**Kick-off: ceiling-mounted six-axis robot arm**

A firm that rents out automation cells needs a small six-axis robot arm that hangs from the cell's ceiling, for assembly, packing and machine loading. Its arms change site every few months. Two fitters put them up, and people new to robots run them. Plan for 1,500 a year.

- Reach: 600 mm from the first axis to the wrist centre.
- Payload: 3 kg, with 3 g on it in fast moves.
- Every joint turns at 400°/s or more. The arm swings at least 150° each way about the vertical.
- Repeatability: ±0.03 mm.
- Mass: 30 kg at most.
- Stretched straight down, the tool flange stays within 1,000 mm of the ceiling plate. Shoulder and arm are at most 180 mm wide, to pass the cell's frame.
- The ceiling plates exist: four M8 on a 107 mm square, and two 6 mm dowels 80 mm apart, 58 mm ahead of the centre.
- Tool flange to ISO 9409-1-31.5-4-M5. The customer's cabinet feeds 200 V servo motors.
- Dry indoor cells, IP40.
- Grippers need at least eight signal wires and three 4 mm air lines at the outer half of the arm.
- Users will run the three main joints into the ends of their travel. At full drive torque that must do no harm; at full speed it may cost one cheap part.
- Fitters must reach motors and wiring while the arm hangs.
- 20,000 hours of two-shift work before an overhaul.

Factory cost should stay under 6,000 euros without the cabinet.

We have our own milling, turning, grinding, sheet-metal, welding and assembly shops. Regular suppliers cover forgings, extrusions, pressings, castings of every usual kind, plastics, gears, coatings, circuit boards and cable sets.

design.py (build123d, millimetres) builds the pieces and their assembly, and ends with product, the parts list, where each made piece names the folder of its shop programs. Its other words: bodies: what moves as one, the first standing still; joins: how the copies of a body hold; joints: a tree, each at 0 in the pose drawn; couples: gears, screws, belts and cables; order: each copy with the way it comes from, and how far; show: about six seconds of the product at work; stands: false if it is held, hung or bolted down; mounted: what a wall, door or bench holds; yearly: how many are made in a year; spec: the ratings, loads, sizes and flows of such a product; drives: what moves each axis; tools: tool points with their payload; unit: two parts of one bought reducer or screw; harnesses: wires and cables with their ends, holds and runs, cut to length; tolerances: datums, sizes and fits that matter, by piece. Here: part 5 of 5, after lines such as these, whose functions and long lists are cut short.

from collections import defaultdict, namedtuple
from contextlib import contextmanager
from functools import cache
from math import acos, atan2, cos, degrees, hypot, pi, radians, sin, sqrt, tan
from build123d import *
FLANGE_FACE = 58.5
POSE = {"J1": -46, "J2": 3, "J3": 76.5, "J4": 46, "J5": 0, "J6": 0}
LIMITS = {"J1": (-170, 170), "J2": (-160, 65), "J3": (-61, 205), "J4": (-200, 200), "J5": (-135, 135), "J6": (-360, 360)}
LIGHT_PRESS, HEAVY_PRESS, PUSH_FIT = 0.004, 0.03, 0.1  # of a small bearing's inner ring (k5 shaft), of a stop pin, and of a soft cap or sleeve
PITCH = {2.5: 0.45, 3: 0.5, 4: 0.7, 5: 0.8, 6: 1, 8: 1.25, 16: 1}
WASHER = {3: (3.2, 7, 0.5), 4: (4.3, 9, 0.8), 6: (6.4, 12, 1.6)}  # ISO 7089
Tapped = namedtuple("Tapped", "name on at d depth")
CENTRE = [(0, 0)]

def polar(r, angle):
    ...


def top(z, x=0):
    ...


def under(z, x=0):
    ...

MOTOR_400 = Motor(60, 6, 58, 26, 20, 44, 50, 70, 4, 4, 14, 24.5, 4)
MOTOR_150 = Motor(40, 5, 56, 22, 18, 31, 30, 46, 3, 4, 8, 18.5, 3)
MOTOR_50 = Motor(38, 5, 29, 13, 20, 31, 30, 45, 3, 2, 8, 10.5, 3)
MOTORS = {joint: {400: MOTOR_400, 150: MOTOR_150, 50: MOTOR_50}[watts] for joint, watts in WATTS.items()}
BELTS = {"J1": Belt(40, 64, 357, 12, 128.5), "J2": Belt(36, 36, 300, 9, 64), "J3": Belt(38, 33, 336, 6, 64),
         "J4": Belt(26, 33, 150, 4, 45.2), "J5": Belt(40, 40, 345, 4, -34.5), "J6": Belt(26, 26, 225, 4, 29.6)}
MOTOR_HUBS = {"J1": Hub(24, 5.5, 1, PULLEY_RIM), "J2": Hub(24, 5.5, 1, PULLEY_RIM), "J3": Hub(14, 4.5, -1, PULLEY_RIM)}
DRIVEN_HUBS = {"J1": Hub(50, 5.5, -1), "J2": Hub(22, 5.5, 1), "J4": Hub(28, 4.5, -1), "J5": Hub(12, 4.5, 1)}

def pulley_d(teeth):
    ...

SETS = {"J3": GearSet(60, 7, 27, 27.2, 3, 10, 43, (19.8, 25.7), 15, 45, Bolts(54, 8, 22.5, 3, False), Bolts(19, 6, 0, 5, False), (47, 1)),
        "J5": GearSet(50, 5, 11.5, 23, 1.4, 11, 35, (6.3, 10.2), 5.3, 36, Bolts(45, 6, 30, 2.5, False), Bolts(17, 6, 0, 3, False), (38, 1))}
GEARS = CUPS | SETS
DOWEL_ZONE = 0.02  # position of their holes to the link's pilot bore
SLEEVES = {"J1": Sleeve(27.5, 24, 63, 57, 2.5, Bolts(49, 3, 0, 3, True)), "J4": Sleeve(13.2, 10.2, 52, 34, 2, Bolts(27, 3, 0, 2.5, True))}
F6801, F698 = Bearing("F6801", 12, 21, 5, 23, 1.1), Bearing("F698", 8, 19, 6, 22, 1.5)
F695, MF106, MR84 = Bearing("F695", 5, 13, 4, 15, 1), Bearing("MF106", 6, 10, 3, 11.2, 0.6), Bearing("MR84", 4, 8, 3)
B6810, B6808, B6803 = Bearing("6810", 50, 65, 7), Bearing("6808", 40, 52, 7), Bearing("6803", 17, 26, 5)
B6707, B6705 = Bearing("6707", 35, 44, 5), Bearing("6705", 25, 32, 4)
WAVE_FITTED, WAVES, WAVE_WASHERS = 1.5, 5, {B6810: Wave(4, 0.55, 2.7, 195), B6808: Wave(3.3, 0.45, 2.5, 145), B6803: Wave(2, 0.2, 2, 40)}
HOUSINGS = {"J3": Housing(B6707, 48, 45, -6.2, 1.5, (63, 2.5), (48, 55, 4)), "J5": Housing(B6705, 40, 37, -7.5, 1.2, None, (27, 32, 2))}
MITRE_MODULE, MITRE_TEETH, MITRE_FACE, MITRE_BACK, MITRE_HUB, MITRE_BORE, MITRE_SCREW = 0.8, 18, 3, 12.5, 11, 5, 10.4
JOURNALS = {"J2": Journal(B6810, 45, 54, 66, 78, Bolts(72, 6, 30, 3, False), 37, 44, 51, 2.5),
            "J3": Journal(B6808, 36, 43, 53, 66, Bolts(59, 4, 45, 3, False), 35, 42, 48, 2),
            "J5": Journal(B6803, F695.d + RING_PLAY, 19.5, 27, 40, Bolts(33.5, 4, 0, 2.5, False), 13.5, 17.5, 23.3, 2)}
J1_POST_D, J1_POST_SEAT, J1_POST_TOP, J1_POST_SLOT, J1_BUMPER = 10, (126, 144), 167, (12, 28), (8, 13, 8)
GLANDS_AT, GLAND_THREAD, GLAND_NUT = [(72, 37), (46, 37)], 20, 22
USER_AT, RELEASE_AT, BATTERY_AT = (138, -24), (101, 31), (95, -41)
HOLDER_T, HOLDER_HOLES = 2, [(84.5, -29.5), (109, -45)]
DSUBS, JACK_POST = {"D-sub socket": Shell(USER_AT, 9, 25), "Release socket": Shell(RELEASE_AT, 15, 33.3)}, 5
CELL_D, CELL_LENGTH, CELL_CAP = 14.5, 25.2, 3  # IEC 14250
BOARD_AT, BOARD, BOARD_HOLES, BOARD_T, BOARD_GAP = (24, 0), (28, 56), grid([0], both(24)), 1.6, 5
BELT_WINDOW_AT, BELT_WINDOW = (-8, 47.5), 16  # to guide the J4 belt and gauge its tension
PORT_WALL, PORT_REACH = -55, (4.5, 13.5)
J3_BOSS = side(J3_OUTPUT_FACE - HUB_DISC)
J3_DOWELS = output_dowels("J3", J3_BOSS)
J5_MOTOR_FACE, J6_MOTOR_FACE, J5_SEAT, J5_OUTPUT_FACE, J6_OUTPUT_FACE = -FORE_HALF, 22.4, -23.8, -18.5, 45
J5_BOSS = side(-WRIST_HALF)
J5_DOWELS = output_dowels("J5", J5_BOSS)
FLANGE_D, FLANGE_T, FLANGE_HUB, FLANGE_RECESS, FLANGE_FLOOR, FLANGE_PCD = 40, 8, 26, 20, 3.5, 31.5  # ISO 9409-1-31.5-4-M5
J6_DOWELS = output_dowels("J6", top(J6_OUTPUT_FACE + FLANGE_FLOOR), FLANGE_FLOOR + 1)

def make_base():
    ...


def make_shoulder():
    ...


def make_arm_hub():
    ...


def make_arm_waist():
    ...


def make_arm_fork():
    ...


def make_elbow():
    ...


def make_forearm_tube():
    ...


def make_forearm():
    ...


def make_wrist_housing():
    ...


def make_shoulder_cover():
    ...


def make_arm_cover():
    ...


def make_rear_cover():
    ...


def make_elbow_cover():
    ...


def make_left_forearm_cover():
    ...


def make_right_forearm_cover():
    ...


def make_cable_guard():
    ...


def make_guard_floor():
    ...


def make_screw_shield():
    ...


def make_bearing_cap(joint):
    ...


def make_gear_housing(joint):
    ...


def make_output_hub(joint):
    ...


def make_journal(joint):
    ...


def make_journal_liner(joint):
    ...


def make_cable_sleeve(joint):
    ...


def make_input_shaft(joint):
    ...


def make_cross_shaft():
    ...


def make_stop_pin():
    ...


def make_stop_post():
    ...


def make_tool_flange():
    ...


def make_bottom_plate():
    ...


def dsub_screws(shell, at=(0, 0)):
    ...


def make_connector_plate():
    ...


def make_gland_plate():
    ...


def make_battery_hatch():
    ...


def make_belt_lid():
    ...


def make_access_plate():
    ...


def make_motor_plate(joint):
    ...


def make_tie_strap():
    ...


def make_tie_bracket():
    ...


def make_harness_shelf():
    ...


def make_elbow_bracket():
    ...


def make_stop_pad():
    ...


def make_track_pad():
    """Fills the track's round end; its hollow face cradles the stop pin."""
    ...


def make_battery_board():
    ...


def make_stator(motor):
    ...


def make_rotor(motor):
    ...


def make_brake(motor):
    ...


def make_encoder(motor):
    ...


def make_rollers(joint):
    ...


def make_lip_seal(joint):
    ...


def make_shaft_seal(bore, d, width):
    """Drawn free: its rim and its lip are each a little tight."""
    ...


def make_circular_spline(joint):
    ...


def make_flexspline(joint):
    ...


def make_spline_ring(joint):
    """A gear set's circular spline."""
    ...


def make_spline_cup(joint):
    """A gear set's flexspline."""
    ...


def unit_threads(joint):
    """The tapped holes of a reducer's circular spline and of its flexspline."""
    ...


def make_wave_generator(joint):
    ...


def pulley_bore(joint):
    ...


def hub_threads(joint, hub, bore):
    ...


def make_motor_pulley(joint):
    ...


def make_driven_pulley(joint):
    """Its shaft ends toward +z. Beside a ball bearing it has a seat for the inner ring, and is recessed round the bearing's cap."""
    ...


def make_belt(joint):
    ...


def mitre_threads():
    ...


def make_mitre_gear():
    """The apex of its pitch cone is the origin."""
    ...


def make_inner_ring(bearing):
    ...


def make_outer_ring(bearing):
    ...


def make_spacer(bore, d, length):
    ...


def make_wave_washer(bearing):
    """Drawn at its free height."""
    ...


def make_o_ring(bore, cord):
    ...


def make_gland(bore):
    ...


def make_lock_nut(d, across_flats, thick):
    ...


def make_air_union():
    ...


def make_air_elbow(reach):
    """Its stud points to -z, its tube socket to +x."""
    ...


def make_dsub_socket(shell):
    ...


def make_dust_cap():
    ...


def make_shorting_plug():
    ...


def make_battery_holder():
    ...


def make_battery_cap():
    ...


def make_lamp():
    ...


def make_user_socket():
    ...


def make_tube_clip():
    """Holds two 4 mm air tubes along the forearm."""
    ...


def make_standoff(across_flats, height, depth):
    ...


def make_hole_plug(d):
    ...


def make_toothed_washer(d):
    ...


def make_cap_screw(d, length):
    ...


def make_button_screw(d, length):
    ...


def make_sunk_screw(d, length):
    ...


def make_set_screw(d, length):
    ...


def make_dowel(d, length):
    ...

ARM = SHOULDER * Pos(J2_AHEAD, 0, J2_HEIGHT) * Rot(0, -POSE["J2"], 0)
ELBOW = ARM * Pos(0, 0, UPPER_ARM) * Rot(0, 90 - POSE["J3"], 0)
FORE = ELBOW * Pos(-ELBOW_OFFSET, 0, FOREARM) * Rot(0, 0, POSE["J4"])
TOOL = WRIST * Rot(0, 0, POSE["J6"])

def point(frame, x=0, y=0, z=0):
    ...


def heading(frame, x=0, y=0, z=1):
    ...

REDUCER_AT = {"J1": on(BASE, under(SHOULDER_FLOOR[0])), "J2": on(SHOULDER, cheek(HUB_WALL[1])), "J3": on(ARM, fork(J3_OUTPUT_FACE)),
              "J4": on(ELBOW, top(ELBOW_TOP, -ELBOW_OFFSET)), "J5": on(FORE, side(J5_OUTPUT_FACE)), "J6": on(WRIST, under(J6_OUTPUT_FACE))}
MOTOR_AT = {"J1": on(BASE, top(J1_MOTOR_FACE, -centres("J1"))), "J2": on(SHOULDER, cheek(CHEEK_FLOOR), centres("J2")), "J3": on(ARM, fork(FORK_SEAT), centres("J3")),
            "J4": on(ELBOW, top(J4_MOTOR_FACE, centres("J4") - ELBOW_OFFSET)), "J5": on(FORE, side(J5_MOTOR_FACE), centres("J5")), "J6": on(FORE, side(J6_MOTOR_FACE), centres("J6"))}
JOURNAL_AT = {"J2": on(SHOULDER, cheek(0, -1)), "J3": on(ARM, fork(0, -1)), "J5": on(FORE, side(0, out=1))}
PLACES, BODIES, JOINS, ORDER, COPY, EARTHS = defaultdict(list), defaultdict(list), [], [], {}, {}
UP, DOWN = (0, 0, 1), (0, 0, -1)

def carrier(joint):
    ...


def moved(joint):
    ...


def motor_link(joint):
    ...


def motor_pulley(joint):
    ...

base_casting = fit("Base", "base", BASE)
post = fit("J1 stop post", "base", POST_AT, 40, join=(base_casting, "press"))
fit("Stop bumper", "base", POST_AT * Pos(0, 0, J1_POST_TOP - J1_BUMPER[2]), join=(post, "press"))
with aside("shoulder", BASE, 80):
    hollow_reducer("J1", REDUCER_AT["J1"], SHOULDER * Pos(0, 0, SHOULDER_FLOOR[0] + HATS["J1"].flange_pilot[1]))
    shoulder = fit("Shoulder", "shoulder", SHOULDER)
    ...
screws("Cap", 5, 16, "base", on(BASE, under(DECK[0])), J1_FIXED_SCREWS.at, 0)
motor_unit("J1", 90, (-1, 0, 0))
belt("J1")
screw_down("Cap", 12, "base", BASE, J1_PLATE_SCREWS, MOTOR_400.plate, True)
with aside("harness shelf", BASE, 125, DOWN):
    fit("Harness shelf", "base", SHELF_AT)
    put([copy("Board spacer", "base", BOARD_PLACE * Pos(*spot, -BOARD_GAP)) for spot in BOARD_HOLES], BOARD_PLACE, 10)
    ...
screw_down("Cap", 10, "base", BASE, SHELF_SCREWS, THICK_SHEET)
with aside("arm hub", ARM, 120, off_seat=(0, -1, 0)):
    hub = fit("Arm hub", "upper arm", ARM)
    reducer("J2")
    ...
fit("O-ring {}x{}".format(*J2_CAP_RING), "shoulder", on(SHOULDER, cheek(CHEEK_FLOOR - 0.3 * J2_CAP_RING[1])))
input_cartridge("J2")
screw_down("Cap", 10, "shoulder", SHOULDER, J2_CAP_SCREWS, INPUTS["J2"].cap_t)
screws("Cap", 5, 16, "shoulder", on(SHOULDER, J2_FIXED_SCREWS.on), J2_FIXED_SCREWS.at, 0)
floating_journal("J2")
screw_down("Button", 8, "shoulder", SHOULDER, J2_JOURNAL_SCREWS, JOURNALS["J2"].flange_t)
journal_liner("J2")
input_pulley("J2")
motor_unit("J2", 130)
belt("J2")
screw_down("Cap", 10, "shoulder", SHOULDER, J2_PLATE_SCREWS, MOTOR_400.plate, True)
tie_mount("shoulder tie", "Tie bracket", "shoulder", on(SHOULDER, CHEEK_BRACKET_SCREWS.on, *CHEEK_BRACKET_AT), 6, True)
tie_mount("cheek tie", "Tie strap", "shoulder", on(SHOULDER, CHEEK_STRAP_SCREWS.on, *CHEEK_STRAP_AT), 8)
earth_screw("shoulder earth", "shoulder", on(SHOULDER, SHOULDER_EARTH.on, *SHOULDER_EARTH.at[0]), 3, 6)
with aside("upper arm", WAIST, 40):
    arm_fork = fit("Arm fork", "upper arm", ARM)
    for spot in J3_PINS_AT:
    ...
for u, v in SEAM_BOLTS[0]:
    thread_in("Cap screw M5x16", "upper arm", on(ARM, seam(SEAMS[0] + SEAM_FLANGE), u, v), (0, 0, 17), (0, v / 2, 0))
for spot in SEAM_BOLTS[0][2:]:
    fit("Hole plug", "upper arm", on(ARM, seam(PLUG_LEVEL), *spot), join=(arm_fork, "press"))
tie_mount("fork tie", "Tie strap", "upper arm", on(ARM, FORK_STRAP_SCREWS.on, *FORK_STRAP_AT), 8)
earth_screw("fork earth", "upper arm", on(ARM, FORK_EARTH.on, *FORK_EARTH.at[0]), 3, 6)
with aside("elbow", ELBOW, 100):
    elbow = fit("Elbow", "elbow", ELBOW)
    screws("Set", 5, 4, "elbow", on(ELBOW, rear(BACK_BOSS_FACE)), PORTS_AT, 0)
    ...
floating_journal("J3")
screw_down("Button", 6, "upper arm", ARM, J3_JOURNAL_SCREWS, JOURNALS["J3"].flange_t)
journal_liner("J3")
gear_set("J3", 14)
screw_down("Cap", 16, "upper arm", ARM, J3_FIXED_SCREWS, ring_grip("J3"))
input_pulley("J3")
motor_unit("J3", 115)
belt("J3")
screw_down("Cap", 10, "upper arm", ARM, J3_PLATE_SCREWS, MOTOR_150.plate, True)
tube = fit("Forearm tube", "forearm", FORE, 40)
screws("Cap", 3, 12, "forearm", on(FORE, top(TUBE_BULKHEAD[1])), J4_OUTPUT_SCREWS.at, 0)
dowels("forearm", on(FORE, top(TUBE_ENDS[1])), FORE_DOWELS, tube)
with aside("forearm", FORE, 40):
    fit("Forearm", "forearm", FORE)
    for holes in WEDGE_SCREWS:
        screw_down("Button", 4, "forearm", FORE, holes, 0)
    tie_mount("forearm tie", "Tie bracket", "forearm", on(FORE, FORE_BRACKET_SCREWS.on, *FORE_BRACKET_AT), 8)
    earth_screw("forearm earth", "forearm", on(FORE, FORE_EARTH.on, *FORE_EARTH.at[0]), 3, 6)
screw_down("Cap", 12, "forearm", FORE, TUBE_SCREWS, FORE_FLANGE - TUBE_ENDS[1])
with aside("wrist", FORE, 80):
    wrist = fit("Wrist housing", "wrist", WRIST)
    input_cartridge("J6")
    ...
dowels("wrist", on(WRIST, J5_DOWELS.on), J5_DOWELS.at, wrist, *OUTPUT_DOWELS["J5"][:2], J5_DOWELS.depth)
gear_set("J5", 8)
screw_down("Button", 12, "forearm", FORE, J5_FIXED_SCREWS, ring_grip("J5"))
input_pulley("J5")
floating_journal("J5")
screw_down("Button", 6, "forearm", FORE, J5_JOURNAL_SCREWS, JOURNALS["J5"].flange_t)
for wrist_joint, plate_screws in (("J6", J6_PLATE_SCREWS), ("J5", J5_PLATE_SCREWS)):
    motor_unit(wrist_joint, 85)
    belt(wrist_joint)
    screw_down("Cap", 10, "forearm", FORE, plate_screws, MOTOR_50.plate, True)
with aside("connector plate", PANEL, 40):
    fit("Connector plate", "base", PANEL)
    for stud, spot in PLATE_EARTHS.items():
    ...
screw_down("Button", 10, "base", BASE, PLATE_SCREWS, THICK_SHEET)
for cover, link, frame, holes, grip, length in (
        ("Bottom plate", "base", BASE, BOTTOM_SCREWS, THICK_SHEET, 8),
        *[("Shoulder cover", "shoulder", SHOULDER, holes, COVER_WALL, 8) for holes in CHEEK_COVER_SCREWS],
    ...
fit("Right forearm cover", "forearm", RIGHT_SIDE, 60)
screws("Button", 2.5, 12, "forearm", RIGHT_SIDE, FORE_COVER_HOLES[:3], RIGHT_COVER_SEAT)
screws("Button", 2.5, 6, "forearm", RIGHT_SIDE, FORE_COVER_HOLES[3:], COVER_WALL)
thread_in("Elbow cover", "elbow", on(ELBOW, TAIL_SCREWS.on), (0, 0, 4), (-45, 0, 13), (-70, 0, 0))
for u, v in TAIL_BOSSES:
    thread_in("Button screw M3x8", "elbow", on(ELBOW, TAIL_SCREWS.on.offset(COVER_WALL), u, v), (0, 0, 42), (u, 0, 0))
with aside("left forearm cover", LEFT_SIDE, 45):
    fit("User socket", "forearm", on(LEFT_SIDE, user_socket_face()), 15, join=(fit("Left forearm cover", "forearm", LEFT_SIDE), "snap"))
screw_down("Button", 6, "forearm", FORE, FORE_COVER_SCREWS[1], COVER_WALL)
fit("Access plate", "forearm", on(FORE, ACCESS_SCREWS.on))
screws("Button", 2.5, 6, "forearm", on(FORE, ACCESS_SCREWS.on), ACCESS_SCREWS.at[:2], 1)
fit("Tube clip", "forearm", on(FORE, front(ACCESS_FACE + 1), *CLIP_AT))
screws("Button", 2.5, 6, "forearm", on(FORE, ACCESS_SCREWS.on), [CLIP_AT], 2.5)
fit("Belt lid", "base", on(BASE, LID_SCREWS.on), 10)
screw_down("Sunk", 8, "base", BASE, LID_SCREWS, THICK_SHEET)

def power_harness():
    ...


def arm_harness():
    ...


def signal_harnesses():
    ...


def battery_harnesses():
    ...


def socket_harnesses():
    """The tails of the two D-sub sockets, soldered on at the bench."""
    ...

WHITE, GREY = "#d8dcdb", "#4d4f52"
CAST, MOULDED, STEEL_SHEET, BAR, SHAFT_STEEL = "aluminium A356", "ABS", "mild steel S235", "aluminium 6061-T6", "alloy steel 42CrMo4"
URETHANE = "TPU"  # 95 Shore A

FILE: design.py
MADE = {
    "Base": ("ductile iron", WHITE + " paint"),
    **{name: (CAST, WHITE + " paint") for name in ("Arm hub", "Arm waist", "Arm fork", "Forearm tube", "Forearm")},
    **{name: (CAST, GREY + " paint") for name in ("Shoulder", "Elbow")},
    "Wrist housing": (BAR, "#77797c paint"),
    **{name: (MOULDED, GREY + " plastic") for name in ("Shoulder cover", "Rear cover", "Elbow cover")},
    "Arm cover": (MOULDED, "#aeb2b3 plastic"),
    **{name: (MOULDED, WHITE + " plastic") for name in ("Left forearm cover", "Right forearm cover")},
    **{name: (STEEL_SHEET, WHITE + " paint") for name in ("Bottom plate", "Connector plate", "Gland plate", "Battery hatch", "Belt lid", "Access plate")},
    **{name: (STEEL_SHEET, "zinc steel") for name in ("J1 motor plate", "J2 motor plate", "J3 motor plate", "J4 motor plate", "Wrist motor plate",
                                                      "Harness shelf", "Tie strap", "Tie bracket", "Elbow bracket")},
    **{f"{joint} bearing cap": ("steel C45", "blackened steel") for joint in GEARS},
    **{f"{joint} {part}": ("steel C45", "blackened steel") for joint in SETS for part in ("gear housing", "output hub")},
    **{name: (SHAFT_STEEL, "steel") for name in [*[f"{joint} input shaft" for joint in GEARS], "J6 cross shaft", "J1 stop post", "J3 stop pin"]},
    **{f"{joint} journal": ("steel C45", "blackened steel") for joint in JOURNALS},
    **{f"{joint} cable sleeve": ("acetal (POM)", "white plastic") for joint in SLEEVES},
    **{f"{joint} journal liner": ("acetal (POM)", "white plastic") for joint in ("J2", "J3")},
    **{name: ("HDPE", "white plastic") for name in ("Cable guard", "Guard floor", "Screw shield")},
    "Tool flange": ("steel C45", "blackened steel"),
    "J2 stop pad": (URETHANE, "#c8b878 rubber"),
    "J3 stop pad": (URETHANE, "#b9803c rubber"),
    "Battery board": ("FR4", "green plastic"),
}
MOTOR_GRAMS = {400: (820, 360, 430, 90), 150: (420, 145, 200, 50), 50: (230, 70, 110, 50)}  # stator, rotor, brake, encoder
REDUCERS = {"J1": ("size 25 hollow shaft unit", 50, (660, 560, 350, 27, 3)), "J2": ("size 20 cup unit", 80, (600, 245, 108, 25, 2)),
            "J3": ("size 17 high-torque cup component set for 7300 rpm", 80, (70, 28, 52, 0, 0)), "J4": ("size 14 hollow shaft unit", 50, (210, 235, 108, 15, 2)),
            "J5": ("size 14 short cup component set", 50, (34, 8, 22, 0, 0)), "J6": ("size 11 cup unit", 50, (135, 33, 15, 4, 0.6))}  # kind, ratio, grams of its five parts


def thread_list(threads, male=False):
    return [{"male": male, "d": hole.d, "pitch": PITCH[hole.d], "from": point(hole.on.location, *spot), "to": point(hole.on.location, *spot, -hole.depth)}
            for hole in threads for spot in hole.at]


def axial_thread(male, d, pitch, length):
    return [{"male": male, "d": d, "pitch": pitch, "from": [0, 0, 0], "to": [0, 0, length]}]


def bought(name, finish, grams, threads=(), **more):
    return {"bought": name, "finish": finish, "grams": grams, **({"threads": threads} if threads else {}), **more}


def parts_list():
    pieces = {name: {"folder": name.lower().replace(" ", "_"), "material": material, "finish": finish} for name, (material, finish) in MADE.items()}
    for watts, grams in MOTOR_GRAMS.items():
        for part, finish, mass in zip(("stator", "rotor", "brake", "encoder"), ("black paint", "steel", "zinc steel", "#8a1c1c plastic"), grams):
            pieces[f"{watts} W motor {part}"] = bought(f"AC servo motor 200 V {watts} W 6000 rpm with 24 V brake and 17-bit absolute encoder", finish, mass)
    for joint, (kind, ratio, grams) in REDUCERS.items():
        for part, finish, mass, threads in zip(("circular spline", "flexspline", "wave generator", "crossed rollers", "lip seal"),
                                               ("#67696c paint", "steel", "blackened steel", "chrome", "black rubber"), grams, (*unit_threads(joint), [], [], [])):
            if mass:
                pieces[f"{joint} {part}"] = bought(f"strain wave reducer, {kind}, {ratio}:1", finish, mass, thread_list(threads))
    for joint, (driver, driven, length, width, _) in BELTS.items():
        pieces[f"{joint} belt"] = bought(f"toothed belt {length}-3GT-{width}", "black rubber", round(length * width / 400), material="rubber")
        for name, kind, teeth, bore, hub in ((motor_pulley(joint), "flanged timing pulley", driver, MOTORS[joint].shaft, MOTOR_HUBS.get(joint)),
                                             (f"{joint} driven pulley", "timing pulley", driven, pulley_bore(joint), DRIVEN_HUBS.get(joint))):
            pieces[name] = bought(f"{kind} 3GT {teeth} teeth for a {width} mm belt, {'with hub, bore' if hub else 'D-bore'} {bore}", "aluminium",
                                  round((pulley_d(teeth) ** 2 - bore ** 2) * (width + 3) / 470), thread_list(hub_threads(joint, hub, bore)))
    for bearing, grams in ((F6801, 7), (F698, 8), (F695, 3), (MF106, 1), (MR84, 0.6), (B6810, 52), (B6808, 33), (B6803, 8), (B6707, 15), (B6705, 7)):
        for part, share in (("outer", 0.7), ("inner", 0.3)):
            pieces[f"Bearing {bearing.name} {part} ring"] = bought(f"ball bearing {bearing.name}-2RS {bearing.bore}x{bearing.d}x{bearing.width}", "chrome", round(share * grams, 1))
    for joint, grams in (("J3", 5), ("J5", 1)):
        pieces[f"{joint} lip seal"] = bought("NBR rotary lip seal {} x {} x {}".format(*HOUSINGS[joint].seal), "black rubber", grams, material="rubber NBR")
    for bearing, wave in WAVE_WASHERS.items():
        pieces[f"Wave washer {bearing.name}"] = bought(f"bearing preload wave washer for a {bearing.d} mm seat, {wave.free} mm free, {wave.newtons} N at {WAVE_FITTED} mm",
                                                       "blackened steel", round(bearing.d * wave.width * wave.thick / 43, 1), material="spring steel", flexible=True)
    for d, grams in ((3, 0.05), (4, 0.14)):
        pieces[f"Toothed washer M{d}"] = bought(f"toothed lock washer DIN 6797 A for M{d}", "zinc steel", grams)
    pieces |= {
        "Mitre gear": bought(f"hardened mitre gear module {MITRE_MODULE}, {MITRE_TEETH} teeth", "blackened steel", 5, thread_list(mitre_threads())),
        "Power gland": bought("cable gland M20 for 8 to 13 mm", "black plastic", 11, axial_thread(True, GLAND_THREAD, 1.5, -9)),
        "Signal gland": bought("cable gland M20 for 5 to 9 mm", "black plastic", 11, axial_thread(True, GLAND_THREAD, 1.5, -9)),
        "Gland nut": bought("gland lock nut M20x1.5", "black plastic", 2, axial_thread(False, GLAND_THREAD, 1.5, 4)),
        "Air union": bought("bulkhead push-in union for 4 mm tube", "nickel", 5, axial_thread(True, 8, 0.75, -8)),
        "Union nut": bought("panel nut M8x0.75", "nickel", 1, axial_thread(False, 8, 0.75, 3)),
        "Short air elbow": bought("swivel push-in elbow M5 for 4 mm tube", "nickel", 3, axial_thread(True, 5, 0.8, -3.3)),
        "Long air elbow": bought("extended swivel push-in elbow M5 for 4 mm tube", "nickel", 5, axial_thread(True, 5, 0.8, -3.3)),
        "D-sub socket": bought("D-sub 9 panel socket with solder cups", "nickel", 7),
        "Release socket": bought("D-sub 15 panel socket with solder cups", "nickel", 9),
        "Dust cap": bought("D-sub 9 dust cap", "black plastic", 1),
        "Shorting plug": bought("D-sub 15 hooded shorting plug with thumb screws", "#9a9c9e plastic", 22,
                                thread_list([Tapped("", top(1 + JACK_POST), dsub_screws(DSUBS["Release socket"]), 3, 3.2)], True)),
        "Jack post": bought("D-sub jack post M3", "nickel", 1, axial_thread(True, 3, PITCH[3], -5) + thread_list([Tapped("", top(JACK_POST), CENTRE, 3, 4)])),
        "Battery holder": bought("panel battery holder 1/2 AA with ejector spring and leads", "black plastic", 6, thread_list([Tapped("", top(HOLDER_T), [BATTERY_AT], 16, CELL_CAP)])),
        "Battery cap": bought("screw cap with contact, for the panel battery holder", "black plastic", 1, axial_thread(True, 16, PITCH[16], -CELL_CAP)),
        "Lithium cell": bought("primary lithium cell ER14250 3.6 V 1.2 Ah", "#5a3c9c plastic", 10),
        "Lamp": bought("amber LED indicator M8, 24 V 0.5 W, with a JST PH socket", "#d9861a plastic", 3, axial_thread(True, 8, 1.25, -7)),
        "User socket": bought("9-pin snap-in panel socket with a JST SH header behind", "black plastic", 2),
        "Tube clip": bought("screw-mount clip for two 4 mm tubes", "#9a9c9e plastic", 1),
        "Stop bumper": bought("urethane sleeve {} x {} x {}, 95 Shore A".format(*J1_BUMPER), "#b9bcbb rubber", 1, material="rubber"),
        "Window plug": bought(f"ribbed polyethylene plug for a {BELT_WINDOW} mm hole", GREY + " plastic", 1),
        "Hole plug": bought("ribbed polyethylene plug for a 7 mm hole", WHITE + " plastic", 0.2),
        "Board spacer": bought("nylon spacer 3.2 x 6 x 5", "white plastic", 0.1),
    }
    standards = {"Cap screw": "ISO4762", "Button screw": "ISO7380", "Sunk screw": "ISO10642", "Set screw": "ISO4026", "Washer": "ISO7089", "Dowel": "ISO2338", "O-ring": "ORING",
                 "Nut": "ISO4032"}
    for name in PLACES:
        kind, _, size = name.rpartition(" ")
        if kind in standards:
            pieces[name] = {"bought": f"{standards[kind]} {size}", **({"finish": "blackened steel"} if "screw" in kind else {})}
    return pieces


def output_tolerances(dowels, seat, seat_d):
    """A reducer's spigot and both its dowels enter the link at once: their holes are held close to the pilot bore."""
    bores = [list(dowels.on.from_local_coords((u, v, -dowels.depth / 2))) for u, v in (*CENTRE, *dowels.at)]
    return {"general": "ISO 2768-mK", "datums": [list(seat.from_local_coords((*polar(seat_d / 2 - 1.5, 30), 0))), bores[0]],
            "features": [{"at": at, "size": "H7", "position": DOWEL_ZONE} for at in bores]}


def hinge(name, fixed, body, frame, axis=UP):
    travel = {"range": [limit - POSE[name] for limit in LIMITS[name]]} if name in LIMITS else {}
    return {"name": name, "type": "hinge", "on": fixed, "moves": body, "at": point(frame), "axis": heading(frame, *axis), **travel}


AXES = {"J1": (REDUCER_AT["J1"], DOWN), "J2": (ARM, (0, -1, 0)), "J3": (ELBOW, (0, -1, 0)), "J4": (REDUCER_AT["J4"], UP), "J5": (FORE, (0, -1, 0)), "J6": (REDUCER_AT["J6"], DOWN)}

# Rated: motor torque x ratio x 0.7, or the reducer's limit if that is less. Peak: the reducer's limit; J3 is held to 44 of its 56. Speed: at 6000 rpm; J5 is held to 555 of its 720.
RATINGS = {"J1": (70, 127, 450), "J2": (61, 96, 450), "J3": (23, 44, 514), "J4": (7, 18, 555), "J5": (4.8, 12, 555), "J6": (3.5, 8.3, 720)}  # N m rated and peak, deg/s
PAYLOAD_KG = 3


def pose(**angles):
    return {joint: angle - POSE[joint] for joint, angle in angles.items()}


def copies(name, shape):
    return [place * shape for place in PLACES[name]]


if __name__ == "__main__":
    assembly = Compound(children=[
        PLACES["Base"][0] * make_base(),  # Base-1
        PLACES["Arm hub"][0] * make_arm_hub(),  # Arm hub-1
        PLACES["Arm waist"][0] * make_arm_waist(),  # Arm waist-1
        PLACES["Arm fork"][0] * make_arm_fork(),  # Arm fork-1
        PLACES["Forearm tube"][0] * make_forearm_tube(),  # Forearm tube-1
        PLACES["Forearm"][0] * make_forearm(),  # Forearm-1
        PLACES["Shoulder"][0] * make_shoulder(),  # Shoulder-1
        PLACES["Elbow"][0] * make_elbow(),  # Elbow-1
        PLACES["Wrist housing"][0] * make_wrist_housing(),  # Wrist housing-1
        *copies("Shoulder cover", make_shoulder_cover()),  # Shoulder cover
        PLACES["Rear cover"][0] * make_rear_cover(),  # Rear cover-1
        PLACES["Elbow cover"][0] * make_elbow_cover(),  # Elbow cover-1
        *copies("Arm cover", make_arm_cover()),  # Arm cover
        PLACES["Left forearm cover"][0] * make_left_forearm_cover(),  # Left forearm cover-1
        PLACES["Right forearm cover"][0] * make_right_forearm_cover(),  # Right forearm cover-1
        PLACES["Bottom plate"][0] * make_bottom_plate(),  # Bottom plate-1
        PLACES["Connector plate"][0] * make_connector_plate(),  # Connector plate-1
        PLACES["Gland plate"][0] * make_gland_plate(),  # Gland plate-1
        PLACES["Battery hatch"][0] * make_battery_hatch(),  # Battery hatch-1
        PLACES["Belt lid"][0] * make_belt_lid(),  # Belt lid-1
        PLACES["Access plate"][0] * make_access_plate(),  # Access plate-1
        PLACES["J1 motor plate"][0] * make_motor_plate("J1"),  # J1 motor plate-1
        PLACES["J2 motor plate"][0] * make_motor_plate("J2"),  # J2 motor plate-1
        PLACES["J3 motor plate"][0] * make_motor_plate("J3"),  # J3 motor plate-1
        PLACES["J4 motor plate"][0] * make_motor_plate("J4"),  # J4 motor plate-1
        *copies("Wrist motor plate", make_motor_plate("J5")),  # Wrist motor plate
        PLACES["Harness shelf"][0] * make_harness_shelf(),  # Harness shelf-1
        PLACES["Cable guard"][0] * make_cable_guard(),  # Cable guard-1
        PLACES["Guard floor"][0] * make_guard_floor(),  # Guard floor-1
        PLACES["Screw shield"][0] * make_screw_shield(),  # Screw shield-1
        *copies("Tie strap", make_tie_strap()),  # Tie strap
        *copies("Tie bracket", make_tie_bracket()),  # Tie bracket
        PLACES["Elbow bracket"][0] * make_elbow_bracket(),  # Elbow bracket-1
        PLACES["J1 driven pulley"][0] * make_driven_pulley("J1"),  # J1 driven pulley-1
        PLACES["J2 driven pulley"][0] * make_driven_pulley("J2"),  # J2 driven pulley-1
        PLACES["J3 driven pulley"][0] * make_driven_pulley("J3"),  # J3 driven pulley-1
        PLACES["J4 driven pulley"][0] * make_driven_pulley("J4"),  # J4 driven pulley-1
        PLACES["J5 driven pulley"][0] * make_driven_pulley("J5"),  # J5 driven pulley-1
        PLACES["J6 driven pulley"][0] * make_driven_pulley("J6"),  # J6 driven pulley-1
        PLACES["J2 bearing cap"][0] * make_bearing_cap("J2"),  # J2 bearing cap-1
        PLACES["J3 bearing cap"][0] * make_bearing_cap("J3"),  # J3 bearing cap-1
        PLACES["J5 bearing cap"][0] * make_bearing_cap("J5"),  # J5 bearing cap-1
        PLACES["J6 bearing cap"][0] * make_bearing_cap("J6"),  # J6 bearing cap-1
        PLACES["J2 input shaft"][0] * make_input_shaft("J2"),  # J2 input shaft-1
        PLACES["J3 input shaft"][0] * make_input_shaft("J3"),  # J3 input shaft-1
        PLACES["J5 input shaft"][0] * make_input_shaft("J5"),  # J5 input shaft-1
        PLACES["J6 input shaft"][0] * make_input_shaft("J6"),  # J6 input shaft-1
        PLACES["J6 cross shaft"][0] * make_cross_shaft(),  # J6 cross shaft-1
        *copies("J3 stop pin", make_stop_pin()),  # J3 stop pin
        PLACES["J1 stop post"][0] * make_stop_post(),  # J1 stop post-1
        PLACES["J3 gear housing"][0] * make_gear_housing("J3"),  # J3 gear housing-1
        PLACES["J5 gear housing"][0] * make_gear_housing("J5"),  # J5 gear housing-1
        PLACES["J3 output hub"][0] * make_output_hub("J3"),  # J3 output hub-1
        PLACES["J5 output hub"][0] * make_output_hub("J5"),  # J5 output hub-1
        PLACES["J2 journal liner"][0] * make_journal_liner("J2"),  # J2 journal liner-1
        PLACES["J3 journal liner"][0] * make_journal_liner("J3"),  # J3 journal liner-1
        PLACES["J2 journal"][0] * make_journal("J2"),  # J2 journal-1
        PLACES["J3 journal"][0] * make_journal("J3"),  # J3 journal-1
        PLACES["J5 journal"][0] * make_journal("J5"),  # J5 journal-1
        PLACES["J1 cable sleeve"][0] * make_cable_sleeve("J1"),  # J1 cable sleeve-1
        PLACES["J4 cable sleeve"][0] * make_cable_sleeve("J4"),  # J4 cable sleeve-1
        PLACES["Tool flange"][0] * make_tool_flange(),  # Tool flange-1
        *copies("J2 stop pad", make_stop_pad()),  # J2 stop pad
        *copies("J3 stop pad", make_track_pad()),  # J3 stop pad
        PLACES["Battery board"][0] * make_battery_board(),  # Battery board-1
        *copies("400 W motor stator", make_stator(MOTOR_400)),  # 400 W motor stator
        *copies("400 W motor rotor", make_rotor(MOTOR_400)),  # 400 W motor rotor
        *copies("400 W motor brake", make_brake(MOTOR_400)),  # 400 W motor brake
        *copies("400 W motor encoder", make_encoder(MOTOR_400)),  # 400 W motor encoder
        PLACES["150 W motor stator"][0] * make_stator(MOTOR_150),  # 150 W motor stator-1
        PLACES["150 W motor rotor"][0] * make_rotor(MOTOR_150),  # 150 W motor rotor-1
        PLACES["150 W motor brake"][0] * make_brake(MOTOR_150),  # 150 W motor brake-1
        PLACES["150 W motor encoder"][0] * make_encoder(MOTOR_150),  # 150 W motor encoder-1
        *copies("50 W motor stator", make_stator(MOTOR_50)),  # 50 W motor stator
        *copies("50 W motor rotor", make_rotor(MOTOR_50)),  # 50 W motor rotor
        *copies("50 W motor brake", make_brake(MOTOR_50)),  # 50 W motor brake
        *copies("50 W motor encoder", make_encoder(MOTOR_50)),  # 50 W motor encoder
        PLACES["J1 circular spline"][0] * make_circular_spline("J1"),  # J1 circular spline-1
        PLACES["J1 flexspline"][0] * make_flexspline("J1"),  # J1 flexspline-1
        PLACES["J1 wave generator"][0] * make_wave_generator("J1"),  # J1 wave generator-1
        PLACES["J1 crossed rollers"][0] * make_rollers("J1"),  # J1 crossed rollers-1
        PLACES["J1 lip seal"][0] * make_lip_seal("J1"),  # J1 lip seal-1
        PLACES["J2 circular spline"][0] * make_circular_spline("J2"),  # J2 circular spline-1
        PLACES["J2 flexspline"][0] * make_flexspline("J2"),  # J2 flexspline-1
        PLACES["J2 wave generator"][0] * make_wave_generator("J2"),  # J2 wave generator-1
        PLACES["J2 crossed rollers"][0] * make_rollers("J2"),  # J2 crossed rollers-1
        PLACES["J2 lip seal"][0] * make_lip_seal("J2"),  # J2 lip seal-1
        PLACES["J3 circular spline"][0] * make_spline_ring("J3"),  # J3 circular spline-1
        PLACES["J3 flexspline"][0] * make_spline_cup("J3"),  # J3 flexspline-1
        PLACES["J3 wave generator"][0] * make_wave_generator("J3"),  # J3 wave generator-1
        PLACES["J3 lip seal"][0] * make_shaft_seal(*HOUSINGS["J3"].seal),  # J3 lip seal-1
        PLACES["J4 circular spline"][0] * make_circular_spline("J4"),  # J4 circular spline-1
        PLACES["J4 flexspline"][0] * make_flexspline("J4"),  # J4 flexspline-1
        PLACES["J4 wave generator"][0] * make_wave_generator("J4"),  # J4 wave generator-1
        PLACES["J4 crossed rollers"][0] * make_rollers("J4"),  # J4 crossed rollers-1
        PLACES["J4 lip seal"][0] * make_lip_seal("J4"),  # J4 lip seal-1
        PLACES["J5 circular spline"][0] * make_spline_ring("J5"),  # J5 circular spline-1
        PLACES["J5 flexspline"][0] * make_spline_cup("J5"),  # J5 flexspline-1
        PLACES["J5 wave generator"][0] * make_wave_generator("J5"),  # J5 wave generator-1
        PLACES["J5 lip seal"][0] * make_shaft_seal(*HOUSINGS["J5"].seal),  # J5 lip seal-1
        PLACES["J6 circular spline"][0] * make_circular_spline("J6"),  # J6 circular spline-1
        PLACES["J6 flexspline"][0] * make_flexspline("J6"),  # J6 flexspline-1
        PLACES["J6 wave generator"][0] * make_wave_generator("J6"),  # J6 wave generator-1
        PLACES["J6 crossed rollers"][0] * make_rollers("J6"),  # J6 crossed rollers-1
        PLACES["J6 lip seal"][0] * make_lip_seal("J6"),  # J6 lip seal-1
        PLACES["J1 belt"][0] * make_belt("J1"),  # J1 belt-1
        PLACES["Motor pulley 40T"][0] * make_motor_pulley("J1"),  # Motor pulley 40T-1
        PLACES["J2 belt"][0] * make_belt("J2"),  # J2 belt-1
        PLACES["Motor pulley 36T"][0] * make_motor_pulley("J2"),  # Motor pulley 36T-1
        PLACES["J3 belt"][0] * make_belt("J3"),  # J3 belt-1
        PLACES["Motor pulley 38T"][0] * make_motor_pulley("J3"),  # Motor pulley 38T-1
        PLACES["J4 belt"][0] * make_belt("J4"),  # J4 belt-1
        *copies("Motor pulley 26T", make_motor_pulley("J4")),  # Motor pulley 26T
        PLACES["J5 belt"][0] * make_belt("J5"),  # J5 belt-1
        PLACES["Motor pulley 40T narrow"][0] * make_motor_pulley("J5"),  # Motor pulley 40T narrow-1
        PLACES["J6 belt"][0] * make_belt("J6"),  # J6 belt-1
        *copies("Bearing F6801 outer ring", make_outer_ring(F6801)),  # Bearing F6801 outer ring
        *copies("Bearing F6801 inner ring", make_inner_ring(F6801)),  # Bearing F6801 inner ring
        *copies("Bearing F698 outer ring", make_outer_ring(F698)),  # Bearing F698 outer ring
        *copies("Bearing F698 inner ring", make_inner_ring(F698)),  # Bearing F698 inner ring
        *copies("Bearing F695 inner ring", make_inner_ring(F695)),  # Bearing F695 inner ring
        *copies("Bearing F695 outer ring", make_outer_ring(F695)),  # Bearing F695 outer ring
        *copies("Bearing MF106 outer ring", make_outer_ring(MF106)),  # Bearing MF106 outer ring
        *copies("Bearing MF106 inner ring", make_inner_ring(MF106)),  # Bearing MF106 inner ring
        *copies("Bearing MR84 outer ring", make_outer_ring(MR84)),  # Bearing MR84 outer ring
        *copies("Bearing MR84 inner ring", make_inner_ring(MR84)),  # Bearing MR84 inner ring
        *copies("Bearing 6707 outer ring", make_outer_ring(B6707)),  # Bearing 6707 outer ring
        *copies("Bearing 6707 inner ring", make_inner_ring(B6707)),  # Bearing 6707 inner ring
        *copies("Bearing 6705 outer ring", make_outer_ring(B6705)),  # Bearing 6705 outer ring
        *copies("Bearing 6705 inner ring", make_inner_ring(B6705)),  # Bearing 6705 inner ring
        PLACES["Bearing 6810 outer ring"][0] * make_outer_ring(B6810),  # Bearing 6810 outer ring-1
        PLACES["Bearing 6810 inner ring"][0] * make_inner_ring(B6810),  # Bearing 6810 inner ring-1
        PLACES["Bearing 6808 outer ring"][0] * make_outer_ring(B6808),  # Bearing 6808 outer ring-1
        PLACES["Bearing 6808 inner ring"][0] * make_inner_ring(B6808),  # Bearing 6808 inner ring-1
        PLACES["Bearing 6803 outer ring"][0] * make_outer_ring(B6803),  # Bearing 6803 outer ring-1
        PLACES["Bearing 6803 inner ring"][0] * make_inner_ring(B6803),  # Bearing 6803 inner ring-1
        PLACES["Wave washer 6810"][0] * make_wave_washer(B6810),  # Wave washer 6810-1
        PLACES["Wave washer 6808"][0] * make_wave_washer(B6808),  # Wave washer 6808-1
        PLACES["Wave washer 6803"][0] * make_wave_washer(B6803),  # Wave washer 6803-1
        *copies("Mitre gear", make_mitre_gear()),  # Mitre gear
        PLACES["Power gland"][0] * make_gland(12.8),  # Power gland-1
        PLACES["Signal gland"][0] * make_gland(5.3),  # Signal gland-1
        *copies("Gland nut", make_lock_nut(GLAND_THREAD, GLAND_NUT, 4)),  # Gland nut
        *copies("Air union", make_air_union()),  # Air union
        *copies("Union nut", make_lock_nut(8, 10, 3)),  # Union nut
        *copies("Short air elbow", make_air_elbow(PORT_REACH[0])),  # Short air elbow
        *copies("Long air elbow", make_air_elbow(PORT_REACH[1])),  # Long air elbow
        PLACES["D-sub socket"][0] * make_dsub_socket(DSUBS["D-sub socket"]),  # D-sub socket-1
        PLACES["Release socket"][0] * make_dsub_socket(DSUBS["Release socket"]),  # Release socket-1
        PLACES["Dust cap"][0] * make_dust_cap(),  # Dust cap-1
        PLACES["Shorting plug"][0] * make_shorting_plug(),  # Shorting plug-1
        *copies("Jack post", make_standoff(5, JACK_POST, 4)),  # Jack post
        PLACES["Battery holder"][0] * make_battery_holder(),  # Battery holder-1
        PLACES["Battery cap"][0] * make_battery_cap(),  # Battery cap-1
        PLACES["Lithium cell"][0] * make_spacer(0, CELL_D, CELL_LENGTH),  # Lithium cell-1
        PLACES["Lamp"][0] * make_lamp(),  # Lamp-1
        PLACES["User socket"][0] * make_user_socket(),  # User socket-1
        PLACES["Tube clip"][0] * make_tube_clip(),  # Tube clip-1
        PLACES["Stop bumper"][0] * make_spacer(J1_BUMPER[0] - PUSH_FIT, *J1_BUMPER[1:]),  # Stop bumper-1
        *copies("Hole plug", make_hole_plug(7)),  # Hole plug
        PLACES["Window plug"][0] * make_hole_plug(BELT_WINDOW),  # Window plug-1
        *copies("Board spacer", make_spacer(3.2, 6, BOARD_GAP)),  # Board spacer
        PLACES["O-ring 90x1.5"][0] * make_o_ring(90, 1.5),  # O-ring 90x1.5-1
        *copies("Set screw M4x5", make_set_screw(4, 5)),  # Set screw M4x5
        *copies("Button screw M3x8", make_button_screw(3, 8)),  # Button screw M3x8
        *copies("Button screw M3x4", make_button_screw(3, 4)),  # Button screw M3x4
        *copies("Cap screw M4x20", make_cap_screw(4, 20)),  # Cap screw M4x20
        *copies("Cap screw M5x16", make_cap_screw(5, 16)),  # Cap screw M5x16
        *copies("Cap screw M4x10", make_cap_screw(4, 10)),  # Cap screw M4x10
        *copies("Washer M4", make_spacer(*WASHER[4])),  # Washer M4
        *copies("Cap screw M4x12", make_cap_screw(4, 12)),  # Cap screw M4x12
        *copies("Button screw M3x10", make_button_screw(3, 10)),  # Button screw M3x10
        *copies("Button screw M4x8", make_button_screw(4, 8)),  # Button screw M4x8
        PLACES["Nut M4"][0] * make_lock_nut(4, 7, 3.2),  # Nut M4-1
        *copies("Cap screw M6x20", make_cap_screw(6, 20)),  # Cap screw M6x20
        PLACES["O-ring 70x1.5"][0] * make_o_ring(70, 1.5),  # O-ring 70x1.5-1
        *copies("Dowel 4x8", make_dowel(4, 8)),  # Dowel 4x8
        *copies("Button screw M3x6", make_button_screw(3, 6)),  # Button screw M3x6
        PLACES["O-ring 54x1"][0] * make_o_ring(54, 1),  # O-ring 54x1-1
        PLACES["Washer M6"][0] * make_spacer(*WASHER[6]),  # Washer M6-1
        PLACES["Button screw M6x12"][0] * make_button_screw(6, 12),  # Button screw M6x12-1
        *copies("Cap screw M3x10", make_cap_screw(3, 10)),  # Cap screw M3x10
        *copies("Set screw M5x4", make_set_screw(5, 4)),  # Set screw M5x4
        *copies("O-ring 55x1", make_o_ring(55, 1)),  # O-ring 55x1
        *copies("Set screw M3x3", make_set_screw(3, 3)),  # Set screw M3x3
        *copies("Button screw M2.5x6", make_button_screw(2.5, 6)),  # Button screw M2.5x6
        *copies("Cap screw M3x20", make_cap_screw(3, 20)),  # Cap screw M3x20
        *copies("Cap screw M3x8", make_cap_screw(3, 8)),  # Cap screw M3x8
        *copies("Washer M3", make_spacer(*WASHER[3])),  # Washer M3
        *copies("Cap screw M3x12", make_cap_screw(3, 12)),  # Cap screw M3x12
        *copies("O-ring 47x1", make_o_ring(47, 1)),  # O-ring 47x1
        *copies("Cap screw M5x14", make_cap_screw(5, 14)),  # Cap screw M5x14
        *copies("Cap screw M3x16", make_cap_screw(3, 16)),  # Cap screw M3x16
        *copies("Cap screw M2.5x25", make_cap_screw(2.5, 25)),  # Cap screw M2.5x25
        *copies("Button screw M2.5x12", make_button_screw(2.5, 12)),  # Button screw M2.5x12
        *copies("Button screw M4x10", make_button_screw(4, 10)),  # Button screw M4x10
        *copies("Sunk screw M3x8", make_sunk_screw(3, 8)),  # Sunk screw M3x8
        *copies("Dowel 3x8", make_dowel(3, 8)),  # Dowel 3x8
        *copies("Toothed washer M4", make_toothed_washer(4)),  # Toothed washer M4
        *copies("Toothed washer M3", make_toothed_washer(3)),  # Toothed washer M3
        *copies("Dowel 3x6", make_dowel(3, 6)),  # Dowel 3x6
        *copies("Cap screw M2.5x8", make_cap_screw(2.5, 8)),  # Cap screw M2.5x8
        *copies("O-ring 38x1", make_o_ring(38, 1)),  # O-ring 38x1
        *copies("Button screw M4x6", make_button_screw(4, 6)),  # Button screw M4x6
    ])

product = {
    "name": "Six-axis robot arm, 600 mm reach, ceiling-mounted",
    "yearly": 1500,
    "pieces": parts_list(),
    "bodies": dict(BODIES),
    "joins": JOINS,
    "joints": [*[hinge(joint, carrier(joint), moved(joint), *AXES[joint]) for joint in AXES],
               *[hinge(f"{joint} input", carrier(joint), f"{joint} input", *AXES[joint]) for joint in AXES],
               hinge("J6 cross shaft", "wrist", "J6 cross shaft", JOURNAL_AT["J5"]),
               *[hinge(f"{joint} rotor", motor_link(joint), f"{joint} rotor", MOTOR_AT[joint]) for joint in AXES]],
    "couples": [*[{"follows": f"{joint} input", "drive": joint, "ratio": ratio + 1 if joint == "J4" else -ratio, "unit": True,
                   "between": [f"{joint} wave generator-1", f"{joint} {'circular spline' if joint == 'J4' else 'flexspline'}-1"]} for joint, (_, ratio, _) in REDUCERS.items()],
                {"follows": "J6 cross shaft", "drive": "J6 input", "ratio": -1, "between": [COPY["J6 cross shaft"], COPY["J6 input"]]},
                *[{"follows": f"{joint} rotor", "drive": "J6 cross shaft" if joint == "J6" else f"{joint} input",
                   "between": [COPY[joint, "motor pulley"], COPY[joint, "pulley"]], "belt": f"{joint} belt-1"} for joint in BELTS]],
    "drives": [{"joint": joint, "by": [COPY[joint, "stator"], COPY[joint, "rotor"]], "rated": rated, "peak": peak, "speed": speed, "brake": True, **({"with": "J5"} if joint == "J6" else {})}
               for joint, (rated, peak, speed) in RATINGS.items()],
    "tools": [{"on": "Tool flange-1", "at": point(TOOL, z=FLANGE_FACE), "payload_kg": PAYLOAD_KG}],
    "harnesses": [arm_harness(), power_harness(), *signal_harnesses(), *battery_harnesses(), *socket_harnesses()],
    "order": ORDER,
    "tolerances": {"Elbow": output_tolerances(J3_DOWELS, J3_BOSS, HOUSINGS["J3"].bearing.bore),
                   "Wrist housing": output_tolerances(J5_DOWELS, J5_BOSS, HOUSINGS["J5"].bearing.bore),
                   "Tool flange": output_tolerances(J6_DOWELS, under(J6_OUTPUT_FACE), FLANGE_HUB)},
    "show": [{"move": pose(J1=-60, J2=-55, J3=175, J4=0, J5=-30, J6=0), "seconds": 1.2},
             {"move": pose(J2=-38, J3=155, J5=-27), "seconds": 0.6},
             {"move": pose(J2=-60, J3=185, J5=-35), "seconds": 0.6},
             {"move": pose(J1=20, J2=-15, J3=20, J4=90, J5=80, J6=180), "seconds": 1.2},
             {"move": pose(J1=115, J2=-65, J3=130, J4=0, J5=25, J6=-90), "seconds": 1.2},
             {"move": pose(J2=-55, J3=118, J5=27), "seconds": 0.5},
             {"move": pose(**POSE), "seconds": 1.2}],
    "stands": False,
    "mounted": ["Base-1"],
    "spec": {"grams": 27000, "volts": 200, "ip": 40, "mates": [["Tool flange-1", "PCD 31.5"]],
             "loads": [{"on": "Tool flange-1", "newtons": 30 * PAYLOAD_KG, "way": heading(TOOL, 0, 1, 0), "at": point(TOOL, z=FLANGE_FACE)}]},  # the payload at 3 g
}
